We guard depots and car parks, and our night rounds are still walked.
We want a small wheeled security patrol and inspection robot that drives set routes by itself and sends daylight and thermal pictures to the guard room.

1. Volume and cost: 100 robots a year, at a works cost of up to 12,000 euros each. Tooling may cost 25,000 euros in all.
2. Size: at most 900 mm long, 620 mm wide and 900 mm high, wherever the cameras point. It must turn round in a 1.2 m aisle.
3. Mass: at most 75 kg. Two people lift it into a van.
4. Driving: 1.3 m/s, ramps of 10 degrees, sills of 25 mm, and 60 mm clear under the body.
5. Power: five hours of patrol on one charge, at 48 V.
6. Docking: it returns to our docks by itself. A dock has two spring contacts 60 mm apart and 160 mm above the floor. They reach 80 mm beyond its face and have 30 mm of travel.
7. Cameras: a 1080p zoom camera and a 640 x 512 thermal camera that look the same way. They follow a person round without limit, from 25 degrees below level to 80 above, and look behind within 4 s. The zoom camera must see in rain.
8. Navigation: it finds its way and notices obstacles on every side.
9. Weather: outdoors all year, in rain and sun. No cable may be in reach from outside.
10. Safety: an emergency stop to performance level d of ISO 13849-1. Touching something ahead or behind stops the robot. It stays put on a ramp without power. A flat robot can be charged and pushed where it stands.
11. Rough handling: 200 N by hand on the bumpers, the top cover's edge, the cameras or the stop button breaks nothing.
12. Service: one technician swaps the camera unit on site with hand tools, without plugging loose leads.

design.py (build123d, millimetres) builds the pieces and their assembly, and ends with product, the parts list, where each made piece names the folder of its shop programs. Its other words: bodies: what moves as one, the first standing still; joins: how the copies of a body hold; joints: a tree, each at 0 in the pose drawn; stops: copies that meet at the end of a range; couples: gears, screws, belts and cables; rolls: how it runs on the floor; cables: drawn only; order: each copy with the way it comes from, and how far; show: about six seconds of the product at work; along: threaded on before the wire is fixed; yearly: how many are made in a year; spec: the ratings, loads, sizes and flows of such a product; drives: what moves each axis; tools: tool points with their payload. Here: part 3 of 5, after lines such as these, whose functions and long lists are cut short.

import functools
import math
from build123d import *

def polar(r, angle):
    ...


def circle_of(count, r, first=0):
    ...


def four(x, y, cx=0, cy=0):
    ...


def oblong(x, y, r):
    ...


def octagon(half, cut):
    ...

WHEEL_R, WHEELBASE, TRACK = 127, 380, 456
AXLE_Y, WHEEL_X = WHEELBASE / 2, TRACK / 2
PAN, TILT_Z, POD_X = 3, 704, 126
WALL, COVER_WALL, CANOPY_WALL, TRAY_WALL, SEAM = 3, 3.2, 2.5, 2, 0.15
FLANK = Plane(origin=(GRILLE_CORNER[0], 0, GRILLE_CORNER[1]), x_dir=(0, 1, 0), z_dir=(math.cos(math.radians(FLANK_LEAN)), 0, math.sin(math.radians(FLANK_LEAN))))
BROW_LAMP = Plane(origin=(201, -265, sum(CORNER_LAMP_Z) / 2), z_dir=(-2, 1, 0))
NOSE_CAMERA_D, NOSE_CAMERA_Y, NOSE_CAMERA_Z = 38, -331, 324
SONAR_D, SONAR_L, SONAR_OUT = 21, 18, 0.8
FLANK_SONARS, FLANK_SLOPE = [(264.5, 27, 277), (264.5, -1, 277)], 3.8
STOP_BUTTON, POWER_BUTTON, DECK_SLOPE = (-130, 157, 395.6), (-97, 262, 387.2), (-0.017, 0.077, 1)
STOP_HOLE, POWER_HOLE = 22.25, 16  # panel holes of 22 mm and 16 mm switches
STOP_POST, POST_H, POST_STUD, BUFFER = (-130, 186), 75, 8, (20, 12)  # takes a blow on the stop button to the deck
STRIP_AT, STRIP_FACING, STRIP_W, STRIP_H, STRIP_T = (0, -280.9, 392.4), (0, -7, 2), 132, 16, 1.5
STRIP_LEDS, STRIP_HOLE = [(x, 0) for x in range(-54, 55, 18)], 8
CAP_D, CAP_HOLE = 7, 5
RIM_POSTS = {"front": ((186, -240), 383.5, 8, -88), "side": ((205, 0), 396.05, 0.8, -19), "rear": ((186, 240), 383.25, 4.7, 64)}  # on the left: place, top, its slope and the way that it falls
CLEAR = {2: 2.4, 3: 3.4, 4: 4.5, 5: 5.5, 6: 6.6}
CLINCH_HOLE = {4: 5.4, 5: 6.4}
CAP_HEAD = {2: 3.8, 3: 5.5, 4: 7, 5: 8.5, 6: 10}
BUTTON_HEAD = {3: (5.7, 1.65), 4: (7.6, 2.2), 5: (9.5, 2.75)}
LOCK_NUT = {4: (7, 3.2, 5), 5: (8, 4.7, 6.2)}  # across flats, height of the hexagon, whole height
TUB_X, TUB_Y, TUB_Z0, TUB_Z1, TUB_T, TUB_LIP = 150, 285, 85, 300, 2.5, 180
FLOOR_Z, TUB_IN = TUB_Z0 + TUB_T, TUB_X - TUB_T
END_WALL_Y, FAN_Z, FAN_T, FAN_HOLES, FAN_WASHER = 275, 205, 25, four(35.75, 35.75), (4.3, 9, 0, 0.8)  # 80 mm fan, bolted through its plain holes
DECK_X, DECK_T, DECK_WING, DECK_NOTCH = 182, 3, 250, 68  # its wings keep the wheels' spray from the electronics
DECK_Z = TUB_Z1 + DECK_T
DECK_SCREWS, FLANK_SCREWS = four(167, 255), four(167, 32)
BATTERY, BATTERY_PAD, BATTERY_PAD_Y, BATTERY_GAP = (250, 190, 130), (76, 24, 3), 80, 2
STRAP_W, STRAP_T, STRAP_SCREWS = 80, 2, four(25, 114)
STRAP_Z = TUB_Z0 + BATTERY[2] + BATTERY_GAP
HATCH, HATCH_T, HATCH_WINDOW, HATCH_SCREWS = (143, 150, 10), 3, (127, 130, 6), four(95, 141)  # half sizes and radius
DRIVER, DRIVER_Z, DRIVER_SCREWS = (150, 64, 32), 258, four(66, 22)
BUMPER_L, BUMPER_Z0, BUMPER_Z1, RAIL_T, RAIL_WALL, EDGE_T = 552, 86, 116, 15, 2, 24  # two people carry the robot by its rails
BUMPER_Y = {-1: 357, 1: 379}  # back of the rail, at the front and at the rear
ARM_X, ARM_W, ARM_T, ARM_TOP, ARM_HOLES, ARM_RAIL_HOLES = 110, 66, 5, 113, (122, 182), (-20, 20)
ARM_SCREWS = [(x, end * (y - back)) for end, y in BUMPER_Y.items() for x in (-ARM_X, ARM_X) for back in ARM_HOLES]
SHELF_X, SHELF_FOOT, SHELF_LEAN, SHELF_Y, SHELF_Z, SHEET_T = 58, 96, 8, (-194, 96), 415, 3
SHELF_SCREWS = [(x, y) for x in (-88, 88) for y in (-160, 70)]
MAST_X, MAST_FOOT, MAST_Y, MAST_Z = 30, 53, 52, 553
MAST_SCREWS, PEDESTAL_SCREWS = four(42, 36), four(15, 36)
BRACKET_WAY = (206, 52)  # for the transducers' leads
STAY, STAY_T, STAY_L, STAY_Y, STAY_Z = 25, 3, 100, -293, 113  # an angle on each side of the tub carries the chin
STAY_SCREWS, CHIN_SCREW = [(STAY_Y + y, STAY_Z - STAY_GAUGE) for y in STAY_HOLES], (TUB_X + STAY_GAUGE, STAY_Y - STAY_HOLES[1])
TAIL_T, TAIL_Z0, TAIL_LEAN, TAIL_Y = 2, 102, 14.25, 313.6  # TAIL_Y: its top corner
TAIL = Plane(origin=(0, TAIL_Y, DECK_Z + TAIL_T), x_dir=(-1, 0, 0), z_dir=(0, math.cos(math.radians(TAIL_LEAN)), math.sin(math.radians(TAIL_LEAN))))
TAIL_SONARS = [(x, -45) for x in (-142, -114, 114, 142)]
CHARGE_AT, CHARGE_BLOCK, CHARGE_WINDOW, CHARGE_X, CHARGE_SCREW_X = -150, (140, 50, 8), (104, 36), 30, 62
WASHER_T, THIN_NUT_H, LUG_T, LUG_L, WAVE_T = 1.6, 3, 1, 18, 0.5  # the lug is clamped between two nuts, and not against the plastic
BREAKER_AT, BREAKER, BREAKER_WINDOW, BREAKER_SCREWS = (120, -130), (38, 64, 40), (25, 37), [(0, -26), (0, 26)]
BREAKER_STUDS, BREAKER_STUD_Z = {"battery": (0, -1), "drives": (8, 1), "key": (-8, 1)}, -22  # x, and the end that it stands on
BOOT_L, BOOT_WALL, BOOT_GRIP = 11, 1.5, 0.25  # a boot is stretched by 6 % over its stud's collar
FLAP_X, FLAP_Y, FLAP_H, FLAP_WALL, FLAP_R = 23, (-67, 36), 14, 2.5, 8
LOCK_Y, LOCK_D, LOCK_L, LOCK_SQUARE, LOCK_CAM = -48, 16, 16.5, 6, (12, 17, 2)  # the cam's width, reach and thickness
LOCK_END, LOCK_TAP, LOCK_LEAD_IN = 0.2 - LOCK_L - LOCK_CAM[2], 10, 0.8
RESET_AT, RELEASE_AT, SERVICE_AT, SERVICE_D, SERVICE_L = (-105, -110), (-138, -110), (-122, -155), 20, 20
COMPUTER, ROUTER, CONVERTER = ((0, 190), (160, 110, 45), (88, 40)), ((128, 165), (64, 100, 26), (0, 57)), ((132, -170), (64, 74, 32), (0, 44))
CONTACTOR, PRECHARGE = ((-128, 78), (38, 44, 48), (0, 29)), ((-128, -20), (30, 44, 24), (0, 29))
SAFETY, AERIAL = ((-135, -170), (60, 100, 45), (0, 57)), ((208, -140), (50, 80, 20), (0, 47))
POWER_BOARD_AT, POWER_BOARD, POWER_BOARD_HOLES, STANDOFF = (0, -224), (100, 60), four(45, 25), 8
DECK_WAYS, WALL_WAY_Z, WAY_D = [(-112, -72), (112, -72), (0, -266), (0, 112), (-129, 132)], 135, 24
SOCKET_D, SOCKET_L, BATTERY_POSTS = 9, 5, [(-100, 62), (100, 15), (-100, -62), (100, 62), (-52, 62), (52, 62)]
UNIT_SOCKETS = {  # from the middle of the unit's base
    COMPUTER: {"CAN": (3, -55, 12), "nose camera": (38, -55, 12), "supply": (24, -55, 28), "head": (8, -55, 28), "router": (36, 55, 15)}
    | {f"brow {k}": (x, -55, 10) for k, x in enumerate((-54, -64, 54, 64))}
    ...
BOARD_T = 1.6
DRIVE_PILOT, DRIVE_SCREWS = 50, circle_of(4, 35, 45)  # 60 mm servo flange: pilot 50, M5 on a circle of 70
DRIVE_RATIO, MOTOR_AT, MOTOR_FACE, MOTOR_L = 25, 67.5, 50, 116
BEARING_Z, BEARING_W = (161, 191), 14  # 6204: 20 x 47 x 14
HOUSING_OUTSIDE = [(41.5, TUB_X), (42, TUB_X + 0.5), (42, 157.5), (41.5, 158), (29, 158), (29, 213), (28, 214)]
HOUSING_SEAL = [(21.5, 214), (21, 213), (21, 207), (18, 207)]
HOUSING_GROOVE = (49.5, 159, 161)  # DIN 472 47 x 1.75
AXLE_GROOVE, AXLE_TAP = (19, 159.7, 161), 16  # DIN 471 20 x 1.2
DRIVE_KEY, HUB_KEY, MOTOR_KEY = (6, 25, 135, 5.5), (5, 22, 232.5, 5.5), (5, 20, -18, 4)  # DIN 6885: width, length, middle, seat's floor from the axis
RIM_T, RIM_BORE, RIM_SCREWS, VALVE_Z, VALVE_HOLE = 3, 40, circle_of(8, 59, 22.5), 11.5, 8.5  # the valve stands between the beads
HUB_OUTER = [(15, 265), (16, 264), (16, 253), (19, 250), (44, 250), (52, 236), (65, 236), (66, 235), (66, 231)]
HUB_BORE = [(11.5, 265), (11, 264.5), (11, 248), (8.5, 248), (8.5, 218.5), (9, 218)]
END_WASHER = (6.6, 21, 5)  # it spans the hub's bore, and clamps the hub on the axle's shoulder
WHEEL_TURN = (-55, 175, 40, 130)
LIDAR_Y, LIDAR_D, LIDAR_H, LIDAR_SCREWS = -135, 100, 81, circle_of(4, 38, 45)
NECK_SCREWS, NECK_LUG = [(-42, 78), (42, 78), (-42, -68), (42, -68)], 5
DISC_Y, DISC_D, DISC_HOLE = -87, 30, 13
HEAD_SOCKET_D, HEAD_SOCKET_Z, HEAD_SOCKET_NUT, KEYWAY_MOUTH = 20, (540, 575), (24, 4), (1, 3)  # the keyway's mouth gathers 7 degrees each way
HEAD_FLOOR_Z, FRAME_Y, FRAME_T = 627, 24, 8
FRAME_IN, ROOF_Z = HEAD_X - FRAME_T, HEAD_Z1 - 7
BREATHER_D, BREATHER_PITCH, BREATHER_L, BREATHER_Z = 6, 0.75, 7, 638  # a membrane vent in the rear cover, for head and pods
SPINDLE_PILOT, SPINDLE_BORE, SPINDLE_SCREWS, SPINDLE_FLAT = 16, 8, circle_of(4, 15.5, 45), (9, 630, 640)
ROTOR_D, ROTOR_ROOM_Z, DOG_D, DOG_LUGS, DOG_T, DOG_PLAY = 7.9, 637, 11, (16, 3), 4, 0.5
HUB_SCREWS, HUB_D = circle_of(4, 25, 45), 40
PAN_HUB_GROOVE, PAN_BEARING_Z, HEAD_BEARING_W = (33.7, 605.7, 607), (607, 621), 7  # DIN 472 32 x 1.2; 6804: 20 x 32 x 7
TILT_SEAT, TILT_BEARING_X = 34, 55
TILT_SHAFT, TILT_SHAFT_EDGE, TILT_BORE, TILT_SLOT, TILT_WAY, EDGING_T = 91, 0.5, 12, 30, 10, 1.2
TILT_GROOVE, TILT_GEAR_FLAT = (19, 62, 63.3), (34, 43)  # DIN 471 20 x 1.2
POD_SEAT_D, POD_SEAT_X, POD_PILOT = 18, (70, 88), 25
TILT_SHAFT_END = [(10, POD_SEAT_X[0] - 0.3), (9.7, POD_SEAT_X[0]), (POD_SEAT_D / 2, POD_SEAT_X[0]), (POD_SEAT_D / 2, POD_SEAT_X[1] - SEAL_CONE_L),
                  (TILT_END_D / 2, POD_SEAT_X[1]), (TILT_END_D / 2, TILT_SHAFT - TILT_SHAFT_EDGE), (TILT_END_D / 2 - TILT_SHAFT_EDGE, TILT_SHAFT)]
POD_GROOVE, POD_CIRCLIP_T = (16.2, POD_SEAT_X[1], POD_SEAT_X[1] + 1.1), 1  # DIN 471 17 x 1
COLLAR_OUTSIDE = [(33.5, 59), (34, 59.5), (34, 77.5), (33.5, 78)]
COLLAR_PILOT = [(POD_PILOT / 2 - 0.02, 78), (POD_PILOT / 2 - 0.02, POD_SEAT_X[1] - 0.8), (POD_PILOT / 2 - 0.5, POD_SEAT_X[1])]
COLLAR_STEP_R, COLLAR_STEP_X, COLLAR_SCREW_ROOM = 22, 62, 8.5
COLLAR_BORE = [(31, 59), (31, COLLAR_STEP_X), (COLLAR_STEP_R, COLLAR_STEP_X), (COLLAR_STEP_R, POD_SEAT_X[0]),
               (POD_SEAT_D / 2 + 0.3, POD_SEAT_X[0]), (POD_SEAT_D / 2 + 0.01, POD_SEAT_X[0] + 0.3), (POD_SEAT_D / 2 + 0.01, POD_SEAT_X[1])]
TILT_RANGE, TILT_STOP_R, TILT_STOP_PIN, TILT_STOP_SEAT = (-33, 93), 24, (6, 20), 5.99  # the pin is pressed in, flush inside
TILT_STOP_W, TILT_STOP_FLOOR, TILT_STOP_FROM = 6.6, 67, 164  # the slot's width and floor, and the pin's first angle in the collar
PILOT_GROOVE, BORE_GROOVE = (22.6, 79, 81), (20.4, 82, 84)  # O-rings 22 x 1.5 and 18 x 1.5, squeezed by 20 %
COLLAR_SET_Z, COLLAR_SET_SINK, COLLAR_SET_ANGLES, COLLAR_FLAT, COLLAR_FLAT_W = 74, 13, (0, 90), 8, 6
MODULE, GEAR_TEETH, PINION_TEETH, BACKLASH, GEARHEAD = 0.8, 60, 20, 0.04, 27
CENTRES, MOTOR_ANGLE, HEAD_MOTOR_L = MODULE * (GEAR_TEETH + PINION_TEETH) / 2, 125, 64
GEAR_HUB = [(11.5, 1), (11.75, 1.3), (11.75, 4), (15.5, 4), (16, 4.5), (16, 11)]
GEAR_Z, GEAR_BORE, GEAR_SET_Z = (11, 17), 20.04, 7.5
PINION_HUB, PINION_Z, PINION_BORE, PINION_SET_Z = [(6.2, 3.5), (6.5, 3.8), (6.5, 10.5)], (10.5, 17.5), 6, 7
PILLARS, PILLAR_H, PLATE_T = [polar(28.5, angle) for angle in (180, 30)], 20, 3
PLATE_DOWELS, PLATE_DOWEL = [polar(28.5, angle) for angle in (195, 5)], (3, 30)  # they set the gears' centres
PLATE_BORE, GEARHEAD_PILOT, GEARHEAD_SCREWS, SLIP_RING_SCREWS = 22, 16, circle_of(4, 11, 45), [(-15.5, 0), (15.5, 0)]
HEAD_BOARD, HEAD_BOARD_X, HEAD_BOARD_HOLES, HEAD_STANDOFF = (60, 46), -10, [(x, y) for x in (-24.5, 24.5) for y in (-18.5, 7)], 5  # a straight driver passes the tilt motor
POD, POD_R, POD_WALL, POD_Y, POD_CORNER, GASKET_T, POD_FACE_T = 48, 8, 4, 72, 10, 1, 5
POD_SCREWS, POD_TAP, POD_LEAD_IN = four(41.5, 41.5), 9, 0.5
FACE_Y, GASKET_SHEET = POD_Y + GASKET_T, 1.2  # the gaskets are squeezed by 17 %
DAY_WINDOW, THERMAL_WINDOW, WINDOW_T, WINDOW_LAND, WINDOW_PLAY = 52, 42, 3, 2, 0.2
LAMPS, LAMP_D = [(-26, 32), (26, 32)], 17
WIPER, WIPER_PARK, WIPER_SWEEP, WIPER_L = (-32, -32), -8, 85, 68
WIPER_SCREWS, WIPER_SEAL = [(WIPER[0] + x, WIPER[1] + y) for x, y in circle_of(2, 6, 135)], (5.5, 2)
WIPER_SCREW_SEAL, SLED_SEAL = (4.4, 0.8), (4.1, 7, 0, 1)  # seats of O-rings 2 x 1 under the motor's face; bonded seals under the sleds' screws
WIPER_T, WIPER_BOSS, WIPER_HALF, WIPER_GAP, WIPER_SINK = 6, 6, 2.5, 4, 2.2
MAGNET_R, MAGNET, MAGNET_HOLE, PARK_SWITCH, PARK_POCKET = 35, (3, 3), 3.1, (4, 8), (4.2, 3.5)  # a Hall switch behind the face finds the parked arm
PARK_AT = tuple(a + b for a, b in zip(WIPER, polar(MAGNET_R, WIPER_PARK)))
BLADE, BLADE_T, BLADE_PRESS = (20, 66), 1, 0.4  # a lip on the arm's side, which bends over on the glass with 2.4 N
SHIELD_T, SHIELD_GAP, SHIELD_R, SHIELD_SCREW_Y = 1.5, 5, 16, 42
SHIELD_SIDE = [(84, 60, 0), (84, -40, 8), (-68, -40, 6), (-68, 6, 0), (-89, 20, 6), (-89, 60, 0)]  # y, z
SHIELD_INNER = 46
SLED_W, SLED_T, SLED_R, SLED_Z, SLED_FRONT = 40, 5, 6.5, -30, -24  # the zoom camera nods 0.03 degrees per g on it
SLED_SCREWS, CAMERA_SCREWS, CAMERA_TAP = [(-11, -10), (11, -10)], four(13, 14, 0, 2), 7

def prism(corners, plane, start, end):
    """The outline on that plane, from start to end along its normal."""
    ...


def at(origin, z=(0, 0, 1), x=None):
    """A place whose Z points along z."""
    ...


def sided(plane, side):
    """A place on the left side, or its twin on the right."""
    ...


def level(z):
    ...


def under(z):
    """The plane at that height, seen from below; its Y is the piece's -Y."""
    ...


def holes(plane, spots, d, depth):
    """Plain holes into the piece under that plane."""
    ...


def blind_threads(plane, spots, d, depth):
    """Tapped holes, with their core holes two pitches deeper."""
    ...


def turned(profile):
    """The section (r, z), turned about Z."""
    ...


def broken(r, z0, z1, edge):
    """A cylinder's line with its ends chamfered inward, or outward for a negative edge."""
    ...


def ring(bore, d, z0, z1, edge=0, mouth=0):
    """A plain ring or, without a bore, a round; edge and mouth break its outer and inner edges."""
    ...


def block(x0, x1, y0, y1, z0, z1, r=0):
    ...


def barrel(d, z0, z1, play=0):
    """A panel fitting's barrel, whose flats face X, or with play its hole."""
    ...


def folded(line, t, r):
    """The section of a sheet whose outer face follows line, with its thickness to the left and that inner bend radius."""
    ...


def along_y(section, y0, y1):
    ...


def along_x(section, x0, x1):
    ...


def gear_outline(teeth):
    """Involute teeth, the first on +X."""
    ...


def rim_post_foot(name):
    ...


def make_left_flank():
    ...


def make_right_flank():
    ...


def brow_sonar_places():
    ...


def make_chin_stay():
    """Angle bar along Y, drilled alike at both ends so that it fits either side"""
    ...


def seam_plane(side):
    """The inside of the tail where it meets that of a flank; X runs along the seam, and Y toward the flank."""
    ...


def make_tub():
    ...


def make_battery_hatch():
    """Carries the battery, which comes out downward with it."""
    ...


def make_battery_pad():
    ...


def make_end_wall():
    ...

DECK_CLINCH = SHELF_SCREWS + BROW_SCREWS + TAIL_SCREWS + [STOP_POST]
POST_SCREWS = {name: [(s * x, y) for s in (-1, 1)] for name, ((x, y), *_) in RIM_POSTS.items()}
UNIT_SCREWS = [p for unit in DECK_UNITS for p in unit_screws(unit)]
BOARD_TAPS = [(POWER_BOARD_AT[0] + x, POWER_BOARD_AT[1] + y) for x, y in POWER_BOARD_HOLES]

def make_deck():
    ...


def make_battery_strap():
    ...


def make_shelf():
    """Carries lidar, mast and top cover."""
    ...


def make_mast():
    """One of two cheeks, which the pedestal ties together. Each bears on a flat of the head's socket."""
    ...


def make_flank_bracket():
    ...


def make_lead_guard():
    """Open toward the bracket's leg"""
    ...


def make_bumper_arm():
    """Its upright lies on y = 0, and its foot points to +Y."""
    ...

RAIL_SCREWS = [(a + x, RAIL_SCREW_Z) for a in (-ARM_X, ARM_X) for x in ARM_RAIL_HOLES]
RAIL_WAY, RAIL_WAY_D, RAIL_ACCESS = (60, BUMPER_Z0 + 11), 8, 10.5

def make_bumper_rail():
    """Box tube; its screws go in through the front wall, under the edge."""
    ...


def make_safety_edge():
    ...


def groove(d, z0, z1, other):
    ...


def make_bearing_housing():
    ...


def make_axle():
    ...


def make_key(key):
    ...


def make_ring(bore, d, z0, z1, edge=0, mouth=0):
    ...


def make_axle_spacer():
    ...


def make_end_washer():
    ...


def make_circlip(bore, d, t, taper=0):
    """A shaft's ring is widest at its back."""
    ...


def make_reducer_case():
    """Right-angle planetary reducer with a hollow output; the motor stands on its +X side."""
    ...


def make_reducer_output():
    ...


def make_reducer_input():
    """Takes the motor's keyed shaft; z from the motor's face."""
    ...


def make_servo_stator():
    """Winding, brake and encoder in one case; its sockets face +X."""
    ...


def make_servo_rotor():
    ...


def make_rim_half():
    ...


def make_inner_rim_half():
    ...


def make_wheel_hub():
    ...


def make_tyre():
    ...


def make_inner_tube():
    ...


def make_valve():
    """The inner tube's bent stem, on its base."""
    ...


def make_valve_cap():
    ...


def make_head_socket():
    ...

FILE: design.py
def make_tilt_shaft():
    """The cable slot faces +X; the pods' flats face +X and -Y."""
    bore = broken(TILT_BORE / 2, -TILT_SHAFT, TILT_SHAFT, -0.4)
    with BuildPart() as shaft:
        add(turned([(r, -z) for r, z in TILT_SHAFT_END[::-1]] + TILT_SHAFT_END + bore[::-1]))
        add([groove(d, *sorted((s * a, s * b)), 22) for d, a, b in (TILT_GROOVE, POD_GROOVE) for s in (-1, 1)], mode=Mode.SUBTRACT)
        add(block(SPINDLE_FLAT[0], 12, -8, 8, *TILT_GEAR_FLAT), mode=Mode.SUBTRACT)
        flat = block(COLLAR_FLAT, 12, -8, 8, -COLLAR_FLAT_W / 2, COLLAR_FLAT_W / 2)
        add([Pos(0, 0, s * COLLAR_SET_Z) * Rot(0, 0, -angle) * flat for s in (-1, 1) for angle in COLLAR_SET_ANGLES], mode=Mode.SUBTRACT)
        with BuildSketch(Plane.YZ):
            SlotOverall(TILT_SLOT, TILT_WAY, rotation=90)
        extrude(amount=12, mode=Mode.SUBTRACT)
    return shaft.part


def make_slot_edging():
    """Lines the tilt shaft's slot, and laps over its outer edge."""
    slot = lambda more: Solid.extrude(Plane.YZ * SlotOverall(TILT_SLOT + 2 * more, TILT_WAY + 2 * more, rotation=90, mode=Mode.PRIVATE).face(), (15, 0, 0))
    lining, lip, opening = slot(0), slot(EDGING_T), slot(-EDGING_T)
    with BuildPart() as edging:
        add([lining & ring(TILT_BORE, 20, -TILT_SLOT, TILT_SLOT), lip & ring(20, 20 + 2 * EDGING_T, -TILT_SLOT, TILT_SLOT)])
        add(opening, mode=Mode.SUBTRACT)
    return edging.part


def tilt_stop_slot():
    """Its ends meet the stop pin at the ends of the tilt's range."""
    play = math.degrees((TILT_STOP_W - TILT_STOP_PIN[0]) / 2 / TILT_STOP_R)
    with BuildSketch() as slot:
        with BuildLine(mode=Mode.PRIVATE):
            middle = CenterArc((0, 0), TILT_STOP_R, TILT_STOP_FROM + play, TILT_RANGE[1] - TILT_RANGE[0] - 2 * play)
        SlotArc(middle, TILT_STOP_W)
    return slot.face()


def make_pod_collar():
    """Centres a pod on the tilt shaft, seals it there, limits its tilt, and hides the bearing hub."""
    with BuildPart() as collar:
        add(turned(COLLAR_OUTSIDE + COLLAR_PILOT + COLLAR_BORE[::-1]))
        add([groove(*PILOT_GROOVE, POD_PILOT + 1), groove(*BORE_GROOVE, POD_SEAT_D - 1)], mode=Mode.SUBTRACT)
        holes(level(COLLAR_OUTSIDE[-1][1]), HUB_SCREWS, CLEAR[4], 8)
        holes(under(COLLAR_STEP_X), HUB_SCREWS, COLLAR_SCREW_ROOM, POD_SEAT_X[0] - COLLAR_STEP_X)
        extrude(level(COLLAR_STEP_X) * tilt_stop_slot(), amount=TILT_STOP_FLOOR - COLLAR_STEP_X, dir=(0, 0, 1), mode=Mode.SUBTRACT)
        for angle in COLLAR_SET_ANGLES:
            radial = Plane(origin=(*polar(COLLAR_OUTSIDE[1][0], angle), COLLAR_SET_Z), z_dir=(*polar(1, angle), 0))
            holes(radial, [(0, 0)], CLEAR[4], COLLAR_SET_SINK)
            holes(radial, [(0, 0)], 4, 27)
    return collar.part


def make_gear():
    with BuildPart() as gear:
        extrude(level(GEAR_Z[0]) * gear_outline(GEAR_TEETH), amount=GEAR_Z[1] - GEAR_Z[0], dir=(0, 0, 1))
        add(turned([(0, GEAR_HUB[0][1]), *GEAR_HUB, (0, GEAR_Z[0])]))
        holes(level(GEAR_Z[1]), [(0, 0)], GEAR_BORE, GEAR_Z[1])
        holes(Plane.YZ.offset(GEAR_HUB[-1][0]), [(0, GEAR_SET_Z)], 4, 8)
    return gear.part


def make_pinion():
    with BuildPart() as pinion:
        extrude(level(PINION_Z[0]) * gear_outline(PINION_TEETH), amount=PINION_Z[1] - PINION_Z[0], dir=(0, 0, 1))
        add(turned([(0, PINION_HUB[0][1]), *PINION_HUB, (0, PINION_Z[0])]))
        holes(level(PINION_Z[1]), [(0, 0)], PINION_BORE, PINION_Z[1])
        holes(Plane.YZ.offset(PINION_HUB[-1][0]), [(0, PINION_SET_Z)], 3, 5)
    return pinion.part


GEARHEAD_AT = polar(CENTRES, MOTOR_ANGLE)
GEARHEAD_HOLES = [(GEARHEAD_AT[0] + x, GEARHEAD_AT[1] + y) for x, y in GEARHEAD_SCREWS]


def make_motor_plate():
    with BuildPart() as plate:
        add(prism([(32.5, -4, 4), (32.5, 18.5, 5), (0, 26, 10), (-2, 40, 6), (-35, 40, 6), (-35, -12, 4), (0, -18, 20)], Plane.XY, 0, PLATE_T))
        for spots, d in (([(0, 0)], PLATE_BORE), ([GEARHEAD_AT], GEARHEAD_PILOT), (PILLARS + GEARHEAD_HOLES, CLEAR[3]), (SLIP_RING_SCREWS, 3), (PLATE_DOWELS, PLATE_DOWEL[0])):
            holes(level(PLATE_T), spots, d, PLATE_T)
    return plate.part


def make_head_motor():
    """NEMA 11 stepper with a planetary gearhead and an encoder; its face is z = 0."""
    with BuildPart() as motor:
        add([ring(0, GEARHEAD_PILOT - 0.04, -2, 0), ring(0, 28, 0, 24), prism(octagon(14, 4), Plane.XY, 24, 52), ring(0, 22, 52, HEAD_MOTOR_L)])
        add([ring(0, 6.1, -2, 4), ring(0, 12.1, 3.95, 10.05)], mode=Mode.SUBTRACT)
        holes(under(0), [(x, -y) for x, y in GEARHEAD_SCREWS], 3, 6)
    return motor.part


def make_head_motor_shaft():
    with BuildPart() as shaft:
        add([ring(0, PINION_BORE - 0.02, -19, 4), ring(0, 12, 4, 10)])
        add(block(2.5, 4, -3, 3, -19, -5), mode=Mode.SUBTRACT)
    return shaft.part


def make_slip_ring():
    with BuildPart() as case:
        with BuildSketch():
            SlotOverall(38, 24)
        extrude(amount=2)
        add(ring(0, 22, 2, 18))
        add([ring(0, 8, 0, 4), ring(0, 12.1, 3.95, 15.05)], mode=Mode.SUBTRACT)
        holes(level(2), SLIP_RING_SCREWS, CLEAR[3], 2)
    return case.part


def make_slip_ring_rotor():
    with BuildPart() as rotor:
        add([ring(0, ROTOR_D, -12, 4), ring(0, 12, 4, 15)])
    return rotor.part


def make_board(size, spots):
    with BuildPart() as board:
        with BuildSketch():
            RectangleRounded(*size, 2)
        extrude(amount=BOARD_T)
        holes(level(BOARD_T), spots, 3.2, BOARD_T)
    return board.part


def make_power_board():
    return make_board(POWER_BOARD, POWER_BOARD_HOLES)


def make_head_board():
    return make_board(HEAD_BOARD, HEAD_BOARD_HOLES)


# ================================================================ camera pods
POD_OUTLINE = oblong(POD, POD, POD_R)
POD_ROOM = [(*p, 3) for p in octagon(POD - POD_WALL, POD_CORNER)]
SHIELD_SCREWS = [(-SHIELD_SCREW_Y, 0), (SHIELD_SCREW_Y, 0)]


def make_pod_tube():
    """An extrusion along Y; the tilt shaft enters its -X wall."""
    inboard = Plane(origin=(-POD, 0, 0), x_dir=(0, 1, 0), z_dir=(-1, 0, 0))
    with BuildPart() as tube:
        add(along_y(POD_OUTLINE, -POD_Y, POD_Y))
        add(along_y(POD_ROOM, -POD_Y, POD_Y), mode=Mode.SUBTRACT)
        for end in (-1, 1):
            blind_threads(Plane(origin=(0, end * POD_Y, 0), x_dir=(1, 0, 0), z_dir=(0, end, 0)), POD_SCREWS, 3, POD_TAP)
        add(inboard * turned([(0, 0), (POD_PILOT / 2 + POD_LEAD_IN, 0), (POD_PILOT / 2, -POD_LEAD_IN), (POD_PILOT / 2, -POD_WALL), (0, -POD_WALL)]), mode=Mode.SUBTRACT)
        holes(inboard, HUB_SCREWS, 4, POD_WALL)
        holes(Plane.YZ.offset(POD), SHIELD_SCREWS, 3, POD_WALL)
        holes(level(POD), [(0, y) for y, _ in SHIELD_SCREWS], 3, POD_WALL)
    return tube.part


def make_pod_gasket():
    with BuildPart() as gasket:
        add(prism(POD_OUTLINE, Plane.XY, 0, GASKET_SHEET))
        add(prism(POD_ROOM, Plane.XY, 0, GASKET_SHEET), mode=Mode.SUBTRACT)
        holes(level(GASKET_SHEET), POD_SCREWS, CLEAR[3], GASKET_SHEET)
    return gasket.part


POD_SCREW_SINK = 2.5
POD_HOLES = [(POD_SCREWS, CLEAR[3], POD_FACE_T), (POD_SCREWS, 6, POD_SCREW_SINK)]  # places, diameter, depth
DAY_HOLES = [(LAMPS, LAMP_D, POD_FACE_T), ([WIPER], 3.2, POD_FACE_T), (WIPER_SCREWS, CLEAR[2], POD_FACE_T), (WIPER_SCREWS, 4.2, WIPER_SINK)]
DAY_POCKETS = [(WIPER, *WIPER_SEAL), (PARK_AT, *PARK_POCKET), *((p, *WIPER_SCREW_SEAL) for p in WIPER_SCREWS)]  # from behind


def pod_plate(window=0):
    """An end plate with its sunk corner screws, and a window's seat; the outside is +Z."""
    add(prism(POD_OUTLINE, Plane.XY, 0, POD_FACE_T))
    for spots, d, depth in POD_HOLES:
        holes(level(POD_FACE_T), spots, d, depth)
    if window:
        holes(level(POD_FACE_T), [(0, 0)], window + WINDOW_PLAY, WINDOW_T)
        holes(level(POD_FACE_T), [(0, 0)], window - 2 * WINDOW_LAND, POD_FACE_T)


def make_day_face():
    with BuildPart() as face:
        pod_plate(DAY_WINDOW)
        for spots, d, depth in DAY_HOLES:
            holes(level(POD_FACE_T), spots, d, depth)
        for spot, d, depth in DAY_POCKETS:
            holes(level(depth), [spot], d, depth)
    return face.part


def make_thermal_face():
    with BuildPart() as face:
        pod_plate(THERMAL_WINDOW)
    return face.part


def make_pod_back():
    with BuildPart() as back:
        pod_plate()
        holes(level(POD_FACE_T), SLED_SCREWS, CLEAR[4], POD_FACE_T)
    return back.part


def make_sled():
    """Carries a camera on the pod's back"""
    with BuildPart() as sled:
        add(along_x(folded([(SLED_FRONT, SLED_Z - SLED_T), (FACE_Y, SLED_Z - SLED_T), (FACE_Y, 0)], SLED_T, SLED_R), -SLED_W / 2, SLED_W / 2))
        holes(level(SLED_Z), CAMERA_SCREWS, CLEAR[3], SLED_T)
        holes(Plane.XZ.offset(SLED_T - FACE_Y), SLED_SCREWS, 4, SLED_T)
    return sled.part


@functools.cache
def make_left_shield():
    out = POD + SHIELD_GAP + SHIELD_T
    (rear, _, _), (front, _, _) = SHIELD_SIDE[0], SHIELD_SIDE[-1]
    with BuildPart() as shield:
        add(along_y(folded([(out, SHIELD_SIDE[1][1]), (out, out), (-SHIELD_INNER, out)], SHIELD_T, SHIELD_R), front, rear))
        add(along_x(SHIELD_SIDE, -out, out), mode=Mode.INTERSECT)
        add(block(-SHIELD_INNER, 2 * out, front, rear, -out, out, 10), mode=Mode.INTERSECT)
        holes(Plane.YZ.offset(out), SHIELD_SCREWS, CLEAR[3], SHIELD_T)
        holes(level(out), [(0, y) for y, _ in SHIELD_SCREWS], CLEAR[3], SHIELD_T)
    return shield.part


def make_right_shield():
    return mirror(make_left_shield(), Plane.YZ)


def make_wiper_arm():
    with BuildPart() as arm:
        half = [(-WIPER_BOSS, WIPER_BOSS, 5), (8, WIPER_BOSS, 2), (14, WIPER_HALF, 4), (WIPER_L, WIPER_HALF, 2)]
        add(prism(half + [(x, -y, r) for x, y, r in half[::-1]], Plane.XY, 0, WIPER_T))
        holes(level(WIPER_T), [(0, 0)], 3, WIPER_T)
        holes(level(WIPER_T), [(MAGNET_R, 0)], MAGNET_HOLE, WIPER_T)
        holes(Plane.XZ.offset(WIPER_BOSS), [(0, WIPER_T / 2)], 3, 2 * WIPER_BOSS)
    return arm.part


def make_wiper_blade():
    with BuildPart() as blade:
        add(block(*BLADE, -WIPER_HALF - BLADE_T, -WIPER_HALF, -WIPER_GAP - BLADE_PRESS, WIPER_T - 1))
    return blade.part


def make_wiper_motor():
    with BuildPart() as motor:
        add([ring(0, 16, -16, 0), ring(0, 15.5, -36, -16)])
        add([ring(0, 3.1, -3, 0), ring(0, 8.1, -8.05, -2.95)], mode=Mode.SUBTRACT)
        holes(Plane.XY, [(x - WIPER[0], y - WIPER[1]) for x, y in WIPER_SCREWS], 2, 4)
    return motor.part


def make_wiper_shaft():
    tip = POD_FACE_T + WIPER_GAP + WIPER_T
    with BuildPart() as shaft:
        add([ring(0, 2.98, -3, tip), ring(0, 8, -8, -3)])
        add(block(-2, 2, -2, -1, tip - WIPER_T - 1, tip), mode=Mode.SUBTRACT)
    return shaft.part


def make_camera(width, rear, lens, height):
    with BuildPart() as camera:
        add(block(-width / 2, width / 2, SLED_FRONT - 4, rear, SLED_Z, SLED_Z + height, 2))
        add(Plane.XZ * turned([(0, -SLED_FRONT), (lens / 2 - 2, -SLED_FRONT), (lens / 2 - 2, 52), (lens / 2, 52), (lens / 2, 71), (lens / 2 - 4, 71), (lens / 2 - 9, 66), (0, 68)]))
        holes(under(SLED_Z), [(x, -y) for x, y in CAMERA_SCREWS], 3, CAMERA_TAP)
    return camera.part


def make_lamp():
    with BuildPart() as lamp:
        add(turned([(0, -10), (LAMP_D / 2 - 0.05, -10), (LAMP_D / 2 - 0.05, POD_FACE_T + 0.5), (7, POD_FACE_T + 0.5), (4, POD_FACE_T - 3), (3, POD_FACE_T - 3), (2, POD_FACE_T - 1), (0, POD_FACE_T - 0.5)]))
    return lamp.part


# ================================================================ other bought parts
def hexagon(flats, z0, z1):
    return prism(circle_of(6, flats / math.sqrt(3), 30), Plane.XY, z0, z1)


@functools.cache
def make_cap_screw(d, length):
    with BuildPart() as screw:
        add(turned([(0, -length), (0.4 * d, -length), (d / 2, 0.1 * d - length), (d / 2, 0), (CAP_HEAD[d] / 2, 0), (CAP_HEAD[d] / 2, 0.9 * d), (CAP_HEAD[d] / 2 - 0.1 * d, d), (0, d)]))
        add(hexagon({2: 1.5, 3: 2.5}.get(d, d - 1), 0.45 * d, d), mode=Mode.SUBTRACT)
    return screw.part


@functools.cache
def make_button_screw(d, length):
    across, high = BUTTON_HEAD[d]
    with BuildPart() as screw:
        add(turned([(0, -length), (0.4 * d, -length), (d / 2, 0.1 * d - length), (d / 2, 0), (across / 2, 0), (across / 2, 0.15 * high), (0.45 * across, 0.4 * high), (0.22 * across, high), (0, high)]))
        add(hexagon({3: 2, 4: 2.5, 5: 3}[d], 0.4 * high, high), mode=Mode.SUBTRACT)
    return screw.part


@functools.cache
def make_set_screw(d, length):
    with BuildPart() as screw:
        add(turned([(0, -length), (0.38 * d, -length), (d / 2, 0.12 * d - length), (d / 2, 0), (0, 0)]))
        add(hexagon(d / 2, -0.4 * length, 0), mode=Mode.SUBTRACT)
    return screw.part


def make_nut(d, flats, high):
    with BuildPart() as nut:
        add(hexagon(flats, 0, high))
        holes(level(high), [(0, 0)], d, high)
    return nut.part


@functools.cache
def make_clinch_nut(d):
    with BuildPart() as nut:
        add([ring(d, CLINCH_HOLE[d], -0.9, 0), ring(d, {4: 7.9, 5: 8.7}[d], 0, 2)])
    return nut.part


def make_dowel(d, length):
    return make_ring(0, d, 0, length, d / 10)


def make_washer(t):
    """M6."""
    return make_ring(6.4, 12, 0, t)


def make_lug():
    """Ring terminal; its barrel points to +X."""
    with BuildPart() as lug:
        add([ring(0, 12, 0, LUG_T), block(0, LUG_L - 6, -2.5, 2.5, 0, LUG_T), Solid.make_cylinder(2.75, 8, Plane((LUG_L - 8, 0, 2.5), z_dir=(1, 0, 0)))])
        holes(level(LUG_T), [(0, 0)], 6.4, LUG_T)
    return lug.part


def make_pillar(high, stud):
    """Hexagon spacer, M3 male below and female above."""
    with BuildPart() as pillar:
        add([hexagon(5.5, 0, high), ring(0, 3, -stud, 0)])
        holes(level(high), [(0, 0)], 3, min(high - 1, 7))
    return pillar.part


def make_lock_nut(d):
    """With a nylon insert."""
    flats, body, high = LOCK_NUT[d]
    with BuildPart() as nut:
        add([hexagon(flats, 0, body), ring(0, flats - 0.5, body - 0.7, high, 0.5)])
        holes(level(high), [(0, 0)], d, high)
    return nut.part


def make_stop_post():
    with BuildPart() as post:
        add([hexagon(8, 0, POST_H), ring(0, 5, -POST_STUD, 0)])
        holes(level(POST_H), [(0, 0)], 5, POST_STUD + 2)
    return post.part


def make_stop_buffer():
    with BuildPart() as buffer:
        add([ring(0, BUFFER[0], 0, BUFFER[1], 1), ring(0, 5, -POST_STUD, 0)])
    return buffer.part


def make_o_ring(bore, cord):
    with BuildPart() as seal:
        Torus((bore + cord) / 2, cord / 2)
    return seal.part


def make_battery():
    x, y, z = BATTERY
    with BuildPart() as pack:
        add([block(-x / 2, x / 2, -y / 2, y / 2, 0, z, 8), *(Pos(p) * ring(0, 12, z, z + SOCKET_L) for p in BATTERY_POSTS)])
    return pack.part


def make_servo_driver():
    """Its base lies on z = 0; terminals at both ends."""
    x, y, z = DRIVER
    with BuildPart() as driver:
        add([block(-x / 2, x / 2, -y / 2, y / 2, 0, 8, 2), block(-x / 2 + 16, x / 2 - 16, -y / 2, y / 2, 8, z, 2), *(block(a, a + 10, -16, 16, 8, 26) for a in (-x / 2 + 6, x / 2 - 16))])
        holes(under(0), DRIVER_SCREWS, 4, 7)
    return driver.part


def socket_of(unit, name):
    """A socket's mouth, and the way that it faces."""
    middle, (x, y, _), _ = unit
    p = Vector(UNIT_SOCKETS[unit][name])
    out = Vector(2 * p.X / x, 0, 0) if abs(p.X) == x / 2 else Vector(0, 2 * p.Y / y, 0) if abs(p.Y) == y / 2 else Vector(0, 0, 1)
    return p + (*middle, DECK_Z) + out * SOCKET_L, out


def make_deck_unit(unit, fins=0):
    """A case with screw ears and sockets."""
    middle, (x, y, z), (a, b) = unit
    sockets = [socket_of(unit, name) for name in UNIT_SOCKETS[unit]]
    with BuildPart() as case:
        add([block(-x / 2, x / 2, -y / 2, y / 2, 0, z, 3), block(-max(a + 6, 8), max(a + 6, 8), -b - 6, b + 6, 0, 3, 2)])
        if fins:
            add([block(u - 2, u + 2, -y, y, z - 7, z) for u in ((k - (fins - 1) / 2) * 8 for k in range(fins))], mode=Mode.SUBTRACT)
        add([Solid.make_cylinder(SOCKET_D / 2, SOCKET_L, Plane(mouth - (*middle, DECK_Z), z_dir=-out)) for mouth, out in sockets])
        holes(level(3), sorted(set(four(a, b))), CLEAR[4], 3)
    return case.part


def make_grommet(hole, bore, sheet):
    with BuildPart() as grommet:
        add([ring(bore, hole, 0, sheet), ring(bore, hole + 2.5, -2, 0, 0.5), ring(bore, hole + 2.5, sheet, sheet + 2, 0.5)])
    return grommet.part


def make_breaker():
    """Its face lies on z = 0, and its rocker stands out through the tail."""
    (x, y, z), (a, b) = BREAKER, (side / 2 - 0.5 for side in BREAKER_WINDOW)
    with BuildPart() as breaker:
        add([block(-x / 2, x / 2, -y / 2, y / 2, -z, 0, 2), block(-a, a, -b, b, 0, 4, 2), along_x([(3 - b, 4), (b - 3, 4), (b - 3, 9), (0, 6), (3 - b, 5)], 3 - a, a - 3)])
        add([Solid.make_cylinder(SOCKET_D / 2, SOCKET_L, Plane((u, end * y / 2, BREAKER_STUD_Z), z_dir=(0, end, 0))) for u, end in BREAKER_STUDS.values()])
        holes(Plane.XY, BREAKER_SCREWS, 3, 6)
    return breaker.part


def make_tail_button():
    with BuildPart() as button:
        add([ring(0, POWER_HOLE, -24, 0), ring(0, 19, 0, 2.5, 0.5), ring(0, 12, 2.5, 4, 0.5)])
    return button.part


def key_slot(z):
    add(block(-0.7, 0.7, -3.5, 3.5, z - 6, z), mode=Mode.SUBTRACT)


def make_release_button():
    with BuildPart() as switch:
        add([barrel(POWER_HOLE, -24, 0), ring(0, 19, 0, 2.5, 0.5), ring(0, 12, 2.5, 4, 0.5)])
        key_slot(4)
    return switch.part


def make_service_socket():
    """With its cap screwed on."""
    with BuildPart() as socket:
        add([barrel(SERVICE_D, -SERVICE_L, 0), ring(0, SERVICE_D + 6, 0, 2.5), ring(0, SERVICE_D, 2.5, 4), ring(0, SERVICE_D + 4, 4, 14, 1)])
    return socket.part


def make_boot(lead):
    """For a breaker's stud with a lead of that diameter."""
    wide, slim = SOCKET_D / 2 - BOOT_GRIP, lead / 2
    with BuildPart() as boot:
        add(turned([(wide, 0), (wide + BOOT_WALL, 0), (wide + BOOT_WALL, SOCKET_L + 1), (slim + 1, BOOT_L), (slim, BOOT_L), (slim, SOCKET_L + 2), (wide, SOCKET_L)]))
    return boot.part


def make_lock_body():
    """Its head bears on z = 0."""
    with BuildPart() as body:
        add([barrel(LOCK_D, 0.1 - LOCK_L, 0), ring(0, LOCK_D + 3, 0, 3, 0.5)])
        add([ring(0, 10.1, -LOCK_L, 3), ring(0, 12.1, -0.05, 2.05)], mode=Mode.SUBTRACT)
    return body.part


def lock_square(z0, z1):
    return block(*(s * LOCK_SQUARE / 2 for s in (-1, 1, -1, 1)), z0, z1)


def make_lock_plug():
    with BuildPart() as core:
        add([ring(0, 10, -LOCK_L, 3), ring(0, 12, 0, 2), lock_square(LOCK_END, -LOCK_L)])
        holes(under(LOCK_END), [(0, 0)], 4, LOCK_TAP)
        key_slot(3)
    return core.part


def make_lock_cam():
    wide, reach, t = LOCK_CAM
    with BuildPart() as cam:
        add(block(-wide / 2, wide / 2, -reach, wide / 2, -LOCK_L - t, -LOCK_L, 5))
        chamfer(cam.faces().sort_by(Axis.Z)[-1].edges(), LOCK_LEAD_IN)
        add(lock_square(-LOCK_L - t, -LOCK_L), mode=Mode.SUBTRACT)
    return cam.part


def make_breather():
    with BuildPart() as vent:
        add([ring(0, BREATHER_D, -BREATHER_L, 0), hexagon(10, 0, 2.5), ring(0, 9, 2.5, 4, 0.4)])
    return vent.part


def make_fan():
    with BuildPart() as fan:
        add(block(-40, 40, -40, 40, 0, FAN_T, 4))
        add(ring(32, 76, 0, FAN_T), mode=Mode.SUBTRACT)
        add([Rot(0, 0, a) * block(14, 39, -1.5, 1.5, 0, 3) for a in range(0, 360, 90)])
        add([Rot(0, 0, a) * Pos(0, 0, 14) * Rot(35, 0, 0) * block(14, 35, -9, 9, -0.6, 0.6) for a in range(0, 357, 51)])
        holes(under(0), FAN_HOLES, CLEAR[4], FAN_T)
    return fan.part


def make_lidar():
    r = LIDAR_D / 2
    with BuildPart() as lidar:
        add(turned([(0, 0), (r, 0), (r, 22), (r - 1.5, 23), (r - 3, 74), (r, 75), (r, LIDAR_H, 2), (0, LIDAR_H)]))
        holes(under(0), LIDAR_SCREWS, 4, 8)
    return lidar.part


def make_sonar():
    with BuildPart() as sonar:
        add(turned([(0, -SONAR_L), (8, -SONAR_L), (8, -8), (SONAR_D / 2 - 0.02, -8), (SONAR_D / 2 - 0.02, SONAR_OUT, 0.5), (8, SONAR_OUT), (7.8, SONAR_OUT - 0.4), (0, SONAR_OUT - 0.4)]))
    return sonar.part


def make_nose_camera():
    r = NOSE_CAMERA_D / 2
    with BuildPart() as camera:
        add(turned([(0, -34), (r, -34), (r, 0, 5), (r - 7, 0), (r - 9, -3), (4, -1.5), (0, -1.2)]))
    return camera.part


def make_blanking_plug():
    with BuildPart() as plug:
        add(turned([(0, -8), (6, -8), (6, 0), (DISC_D / 2, 0), (DISC_D / 2, 1.5, 1), (0, 1.5)]))
    return plug.part

def make_hole_cap():
    with BuildPart() as cap:
        add(turned([(0, -4), (CAP_HOLE / 2 - 0.05, -4), (CAP_HOLE / 2 - 0.05, 0), (CAP_D / 2, 0), (CAP_D / 2, 0.8, 0.6), (0, 0.8)]))
    return cap.part


def make_stop_switch():
    with BuildPart() as switch:
        add([ring(12, 27, 0, 6, 0.8), ring(12, 22, -6, 0), ring(0, 22, -20, -6), block(-8, 8, -7, 7, -42, -20)])
    return switch.part


def make_stop_button():
    with BuildPart() as button:
        add(turned([(0, -5.5), (6, -5.5), (6, 6), (12.5, 6), (13, 19), (14.5, 20), (14.5, 27, 2), (0, 28)]))
    return button.part


def make_power_button():
    with BuildPart() as button:
        add([ring(0, 16, -24, 0), hexagon(19, 0, 4), ring(0, 14, 4, 14, 0.5), hexagon(12, 14, 19)])
        holes(level(19), [(0, 0)], 7, 3)
    return button.part


def make_led_bar():
    with BuildPart() as bar:
        add([block(-60, 60, -5, 5, -7, -5), *(Pos(p) * ring(0, STRIP_HOLE - 0.1, -5, -0.5) for p in STRIP_LEDS)])
    return bar.part


def make_plain(x, y, z):
    with BuildPart() as part:
        add(block(-x / 2, x / 2, -y / 2, y / 2, 0, z))
    return part.part


# ================================================================ places
UP, DOWN, FLIP = (0, 0, 1), (0, 0, -1), Rot(180, 0, 0)
SIDES = (-1, 1)  # right, left
CORNERS = ["right front", "right rear", "left front", "left rear"]
DRIVES = [at((0, y, WHEEL_R), (s, 0, 0), UP) for s in SIDES for y in (-AXLE_Y, AXLE_Y)]
AXLES = [drive * Rot(0, 0, turn) for drive, turn in zip(DRIVES, WHEEL_TURN)]
WHEELS = [axle * Pos(0, 0, WHEEL_X) for axle in AXLES]
MOTORS = [at((s * MOTOR_AT, y, WHEEL_R + MOTOR_FACE), UP, (0, -y, 0)) for s in SIDES for y in (-AXLE_Y, AXLE_Y)]
DRIVERS = [at((s * TUB_IN, 0, DRIVER_Z), (-s, 0, 0), (0, 1, 0)) for s in SIDES]
BUMPERS = [Rot(0, 0, 90 + 90 * end) * Pos(0, -y, 0) for end, y in BUMPER_Y.items()]
HALVES = [Rot(0, 0, 180), Location()]
RIGHT_FLANK = at((-FLANK.origin.X, 0, FLANK.origin.Z), (-FLANK.z_dir.X, 0, FLANK.z_dir.Z), (0, -1, 0))
SONARS = [sided(p, s) for s in SIDES for p in brow_sonar_places()]
SONARS += [at((s * x, y, z), (s * polar(1, FLANK_SLOPE)[0], 0, -polar(1, FLANK_SLOPE)[1])) for s in SIDES for x, y, z in FLANK_SONARS]
BROW_LAMPS = [sided(BROW_LAMP, s) for s in SIDES]
SONARS += [TAIL.location * Pos(p) for p in TAIL_SONARS]
CHARGER = TAIL.location * Pos(0, CHARGE_AT, -TAIL_T)
CONTACTS = [CHARGER * Pos(s * CHARGE_X, 0) * Rot(0, 0, -90) for s in SIDES]  # their lugs point down
WASHER_Z = -CHARGE_BLOCK[2] - WASHER_T
LUGS = [place * Pos(0, 0, WASHER_Z - THIN_NUT_H) * FLIP for place in CONTACTS]
ISOLATOR = TAIL.location * Pos(*BREAKER_AT, -TAIL_T)
STUDS = {name: ISOLATOR * at((x, end * BREAKER[1] / 2, BREAKER_STUD_Z), (0, end, 0)) for name, (x, end) in BREAKER_STUDS.items()}
RESET, RELEASE, SERVICE, FLAP = (TAIL.location * Pos(p) for p in (RESET_AT, RELEASE_AT, SERVICE_AT, BREAKER_AT))
LOCK = FLAP * Pos(0, LOCK_Y, FLAP_H)
SEAMS = [seam_plane(s).location for s in SIDES]
STAYS = [Pos(s * TUB_X, STAY_Y, STAY_Z) * Rot(0, 0, 90 - 90 * s) * FLIP for s in SIDES]
STAY_BOLTS = [at((s * TUB_X, y, z), (s, 0, 0)) for s in SIDES for y, z in STAY_SCREWS]
CHIN_BOLTS = [Pos(s * CHIN_SCREW[0], CHIN_SCREW[1], STAY_Z) * FLIP for s in SIDES]
POSTS = {name: [Pos(*p, rim_post_foot(name)) * Rot(0, 0, 90 - s * (90 - fall)) for s, p in zip(SIDES, POST_SCREWS[name])] for name, (*_, fall) in RIM_POSTS.items()}
POST_FEET = [place * FLIP for places in POSTS.values() for place in places]
RAIL_WAYS = [place * at((RAIL_WAY[0], 0, RAIL_WAY[1]), (0, -1, 0)) for place in BUMPERS]
STOP, POWER, STRIP = at(STOP_BUTTON, DECK_SLOPE), at(POWER_BUTTON, DECK_SLOPE), at(STRIP_AT, STRIP_FACING, (1, 0, 0))
FAN = at((0, -END_WALL_Y, FAN_Z), (0, 1, 0), (1, 0, 0))
HEAD = Rot(0, 0, PAN)
TILTS = [HEAD * at((0, 0, TILT_Z), (s, 0, 0), (0, 1, 0)) for s in SIDES]
COLLARS = [TILTS[0], TILTS[1] * Rot(0, 0, -90)]  # their set screws point back and down
COLLAR_SETS = [place * Rot(0, 0, angle) for place in COLLARS for angle in COLLAR_SET_ANGLES]
# the gear stages of pan and tilt: wall, where the motor stands, where the gear's set screw points
STAGES = [(HEAD * Pos(0, 0, HEAD_FLOOR_Z), MOTOR_ANGLE, -PAN), (HEAD * at((FRAME_IN, 0, TILT_Z), (-1, 0, 0), UP), -MOTOR_ANGLE, 90)]
GEARS = [wall * Rot(0, 0, turn) for wall, _, turn in STAGES]
GEARHEADS = [wall * Pos(*polar(CENTRES, angle), PILLAR_H + PLATE_T) for wall, angle, _ in STAGES]
PINIONS = [wall * Pos(polar(CENTRES, angle)) * Rot(0, 0, angle + 180 + 180 / PINION_TEETH + (angle - turn) * GEAR_TEETH / PINION_TEETH) for wall, angle, turn in STAGES]
PLATES = [STAGES[0][0] * Pos(0, 0, PILLAR_H), STAGES[1][0] * Pos(0, 0, PILLAR_H + PLATE_T) * FLIP]
PILLAR_FEET, DOWEL_FEET = ([wall * Pos(x, y * math.copysign(1, angle)) for wall, angle, _ in STAGES for x, y in points] for points in (PILLARS, PLATE_DOWELS))
SLIP_RING = STAGES[0][0] * Pos(0, 0, PILLAR_H + PLATE_T)
HEAD_PCB = HEAD * at((HEAD_BOARD_X, 0, ROOF_Z - HEAD_STANDOFF), DOWN, (1, 0, 0))
PODS = [HEAD * Pos(s * POD_X, 0, TILT_Z) for s in SIDES]
FACES = [pod * at((0, -FACE_Y, 0), (0, -1, 0), (1, 0, 0)) for pod in PODS]
BACKS = [pod * at((0, FACE_Y, 0), (0, 1, 0), (-1, 0, 0)) for pod in PODS]
SHIELD_FEET = [pod * at(Vector(out) * POD + (0, y, 0), out) for pod, s in zip(PODS, SIDES) for out in (UP, (s, 0, 0)) for y, _ in SHIELD_SCREWS]
WIPER_AXIS = FACES[0] * Pos(WIPER) * Rot(0, 0, WIPER_PARK)
WIPER_ARM = WIPER_AXIS * Pos(0, 0, POD_FACE_T + WIPER_GAP)


def spots(place, points, z=0, flip=False):
    """Places at points of a plane; flipped ones point the other way."""
    return [place * Pos(x, y, z) * (FLIP if flip else Location()) for x, y in points]


def radial(place, r, z):
    return place * at((r, 0, z), (1, 0, 0))


if __name__ == "__main__":
    here = Location()

    def copies(piece, *places):
        return [place * piece for group in places for place in group]

    def shifted(places, z):
        return [place * Pos(0, 0, z) for place in places]

    axle_bearings = [drive * Pos(0, 0, z) for drive in DRIVES for z in BEARING_Z]
    head_bearings = [HEAD * Pos(0, 0, z) for z in PAN_BEARING_Z] + shifted(TILTS, TILT_BEARING_X)
    panel_inside = -COVER_WALL - 0.1
    assembly = Compound(children=[
        # chassis
        here * make_tub(),  # Tub-1
        *copies(make_end_wall(), [half * at((0, -END_WALL_Y, 0), (0, -1, 0), (1, 0, 0)) for half in HALVES[::-1]]),  # End wall
        *copies(make_clinch_nut(5), spots(here, DECK_SCREWS + FLANK_SCREWS, TUB_Z1 - TUB_T, True), spots(here, HATCH_SCREWS + ARM_SCREWS, FLOOR_Z)),  # Tub nut
        here * make_battery_hatch(),  # Battery hatch-1
        *copies(make_clinch_nut(5), spots(here, STRAP_SCREWS, TUB_Z0 - HATCH_T, True)),  # Hatch nut
        *copies(make_button_screw(5, 8), spots(here, HATCH_SCREWS, TUB_Z0 - HATCH_T, True)),  # Hatch screw
        Pos(0, 0, TUB_Z0) * make_battery(),  # Battery-1
        *copies(make_battery_pad(), spots(here, [(0, s * BATTERY_PAD_Y) for s in SIDES], STRAP_Z, True)),  # Battery pad
        here * make_battery_strap(),  # Battery strap-1
        *copies(make_button_screw(5, 8), spots(here, STRAP_SCREWS, TUB_Z0 + STRAP_T)),  # Strap screw
        *copies(make_servo_driver(), DRIVERS),  # Servo driver
        *copies(make_button_screw(4, 8), *(spots(p, DRIVER_SCREWS, -TUB_T, True) for p in DRIVERS)),  # Driver screw
        FAN * make_fan(),  # Fan-1
        *copies(make_button_screw(4, 35), spots(FAN, FAN_HOLES, -TUB_T, True)),  # Fan screw
        *copies(make_ring(*FAN_WASHER), spots(FAN, FAN_HOLES, FAN_T)),  # Fan washer
        *copies(make_lock_nut(4), spots(FAN, FAN_HOLES, FAN_T + FAN_WASHER[-1])),  # Fan nut
        *copies(make_bumper_rail(), BUMPERS),  # Bumper rail
        *copies(make_safety_edge(), BUMPERS),  # Safety edge
        *copies(make_bumper_arm(), [p * Pos(s * ARM_X, 0, 0) for p in BUMPERS for s in SIDES]),  # Bumper arm
        *copies(make_button_screw(5, 8), [p * at((x, -RAIL_WALL, z), (0, -1, 0)) for p in BUMPERS for x, z in RAIL_SCREWS]),  # Rail screw
        *copies(make_grommet(RAIL_WAY_D, 4.5, RAIL_WALL), RAIL_WAYS),  # Rail grommet
        *copies(make_button_screw(5, 10), spots(here, ARM_SCREWS, TUB_Z0 - ARM_T, True)),  # Arm screw
        *copies(make_chin_stay(), STAYS),  # Chin stay
        *copies(make_clinch_nut(5), [p * Pos(0, 0, -TUB_T) * FLIP for p in STAY_BOLTS]),  # Stay nut
        *copies(make_button_screw(5, 10), shifted(STAY_BOLTS, STAY_T), shifted(CHIN_BOLTS, STAY_T)),  # Stay screw
        # wheel drives
        *copies(make_reducer_case(), DRIVES),  # Reducer case
        *copies(make_reducer_output(), AXLES),  # Reducer output
        *copies(make_reducer_input(), MOTORS),  # Reducer input
        *copies(make_servo_stator(), MOTORS),  # Servo stator
        *copies(make_servo_rotor(), MOTORS),  # Servo rotor
        *copies(make_key(MOTOR_KEY), MOTORS),  # Motor key
        *copies(make_cap_screw(5, 16), *(spots(p, DRIVE_SCREWS, 7) for p in MOTORS)),  # Servo screw
        *copies(make_bearing_housing(), DRIVES),  # Bearing housing
        *copies(make_cap_screw(5, 20), *(spots(p, DRIVE_SCREWS, HOUSING_OUTSIDE[3][1]) for p in DRIVES)),  # Housing screw
        *copies(make_ring(29.2, 47, 0, BEARING_W, 0.6), axle_bearings),  # Axle bearing outer
        *copies(make_ring(20, 28.6, 0, BEARING_W, mouth=0.6), axle_bearings),  # Axle bearing inner
        *copies(make_axle_spacer(), shifted(AXLES, BEARING_Z[0] + BEARING_W)),  # Axle spacer
        *copies(make_circlip(42, HOUSING_GROOVE[0], 1.75), shifted(DRIVES, HOUSING_GROOVE[2])),  # Housing circlip
        *copies(make_ring(26, 42, 0, 7, 0.5), shifted(DRIVES, HOUSING_SEAL[-1][1])),  # Axle seal
        *copies(make_axle(), AXLES),  # Axle
        *copies(make_circlip(AXLE_GROOVE[0], 23, 1.2, 0.6), shifted(AXLES, AXLE_GROOVE[2])),  # Axle circlip
        *copies(make_key(DRIVE_KEY), AXLES),  # Drive key
        *copies(make_key(HUB_KEY), AXLES),  # Hub key
        # wheels
        *copies(make_wheel_hub(), AXLES),  # Wheel hub
        *copies(make_rim_half(), WHEELS),  # Rim half
        *copies(make_inner_rim_half(), [p * FLIP for p in WHEELS]),  # Inner rim half
        *copies(make_tyre(), WHEELS),  # Tyre
        *copies(make_inner_tube(), WHEELS),  # Inner tube
        *copies(make_valve(), WHEELS),  # Valve
        *copies(make_valve_cap(), WHEELS),  # Valve cap
        *copies(make_cap_screw(5, 20), *(spots(p, RIM_SCREWS, HUB_OUTER[5][1]) for p in AXLES)),  # Rim screw
        *copies(make_lock_nut(5), *(spots(p, RIM_SCREWS, -RIM_T, True) for p in WHEELS)),  # Rim nut
        *copies(make_end_washer(), shifted(AXLES, HUB_BORE[2][1])),  # End washer
        *copies(make_cap_screw(6, 16), shifted(AXLES, HUB_BORE[2][1] + END_WASHER[2])),  # End screw
        # equipment deck
        here * make_deck(),  # Deck-1
        *copies(make_clinch_nut(5), spots(here, DECK_CLINCH, TUB_Z1, True)),  # Deck nut
        *copies(make_button_screw(5, 10), spots(here, DECK_SCREWS, DECK_Z)),  # Deck screw
        *copies(make_grommet(WAY_D, WAY_D - 5, DECK_T), spots(here, DECK_WAYS, TUB_Z1), [half * at((0, -END_WALL_Y, WALL_WAY_Z), (0, -1, 0)) for half in HALVES[::-1]],
                spots(here, [(s * BRACKET_WAY[0], BRACKET_WAY[1]) for s in SIDES], DECK_Z)),  # Grommet
        Pos(*COMPUTER[0], DECK_Z) * make_deck_unit(COMPUTER, 17),  # Computer-1
        Pos(*ROUTER[0], DECK_Z) * make_deck_unit(ROUTER),  # Router-1
        Pos(*CONVERTER[0], DECK_Z) * make_deck_unit(CONVERTER, 7),  # Converter-1
        Pos(*CONTACTOR[0], DECK_Z) * make_deck_unit(CONTACTOR),  # Contactor-1
        Pos(*PRECHARGE[0], DECK_Z) * make_deck_unit(PRECHARGE),  # Precharge unit-1
        Pos(*SAFETY[0], DECK_Z) * make_deck_unit(SAFETY),  # Safety controller-1
        Pos(*AERIAL[0], DECK_Z) * make_deck_unit(AERIAL),  # Antenna-1
        *copies(make_clinch_nut(4), spots(here, UNIT_SCREWS, TUB_Z1, True)),  # Unit nut
        *copies(make_button_screw(4, 8), spots(here, UNIT_SCREWS, DECK_Z + 3)),  # Unit screw
        Pos(*STOP_POST, DECK_Z) * make_stop_post(),  # Stop post-1
        Pos(*STOP_POST, DECK_Z + POST_H) * make_stop_buffer(),  # Stop buffer-1
        *copies(make_pillar(STANDOFF, 4), spots(here, BOARD_TAPS, DECK_Z)),  # Board pillar
        Pos(*POWER_BOARD_AT, DECK_Z + STANDOFF) * make_power_board(),  # Power board-1
        *copies(make_button_screw(3, 5), spots(here, BOARD_TAPS, DECK_Z + STANDOFF + BOARD_T), spots(HEAD_PCB, HEAD_BOARD_HOLES, BOARD_T)),  # Board screw
        here * make_shelf(),  # Shelf-1
        *copies(make_button_screw(5, 10), spots(here, SHELF_SCREWS, DECK_Z + SHEET_T)),  # Shelf screw
        *copies(make_clinch_nut(5), spots(here, MAST_SCREWS, SHELF_Z - SHEET_T, True), spots(here, PEDESTAL_SCREWS, MAST_Z - SHEET_T, True)),  # Mast nut
        *copies(make_clinch_nut(4), spots(here, NECK_SCREWS, SHELF_Z - SHEET_T, True)),  # Neck nut
        *copies(make_mast(), HALVES),  # Mast
        *copies(make_button_screw(5, 10), spots(here, MAST_SCREWS, SHELF_Z + SHEET_T)),  # Mast screw
        here * make_head_socket(),  # Head socket-1
        *copies(make_nut(HEAD_SOCKET_D, *HEAD_SOCKET_NUT), [Pos(0, 0, MAST_Z - SHEET_T) * FLIP, SERVICE * Pos(0, 0, -TAIL_T) * FLIP]),  # Socket nut
        Pos(0, LIDAR_Y, SHELF_Z) * make_lidar(),  # Lidar-1
        *copies(make_button_screw(4, 10), spots(Pos(0, LIDAR_Y), LIDAR_SCREWS, SHELF_Z - SHEET_T, True)),  # Lidar screw
        # lower shell
        RIGHT_FLANK * make_right_flank(),  # Right flank-1
        FLANK.location * make_left_flank(),  # Left flank-1
        *copies(make_flank_bracket(), HALVES),  # Flank bracket
        *copies(make_lead_guard(), HALVES),  # Lead guard
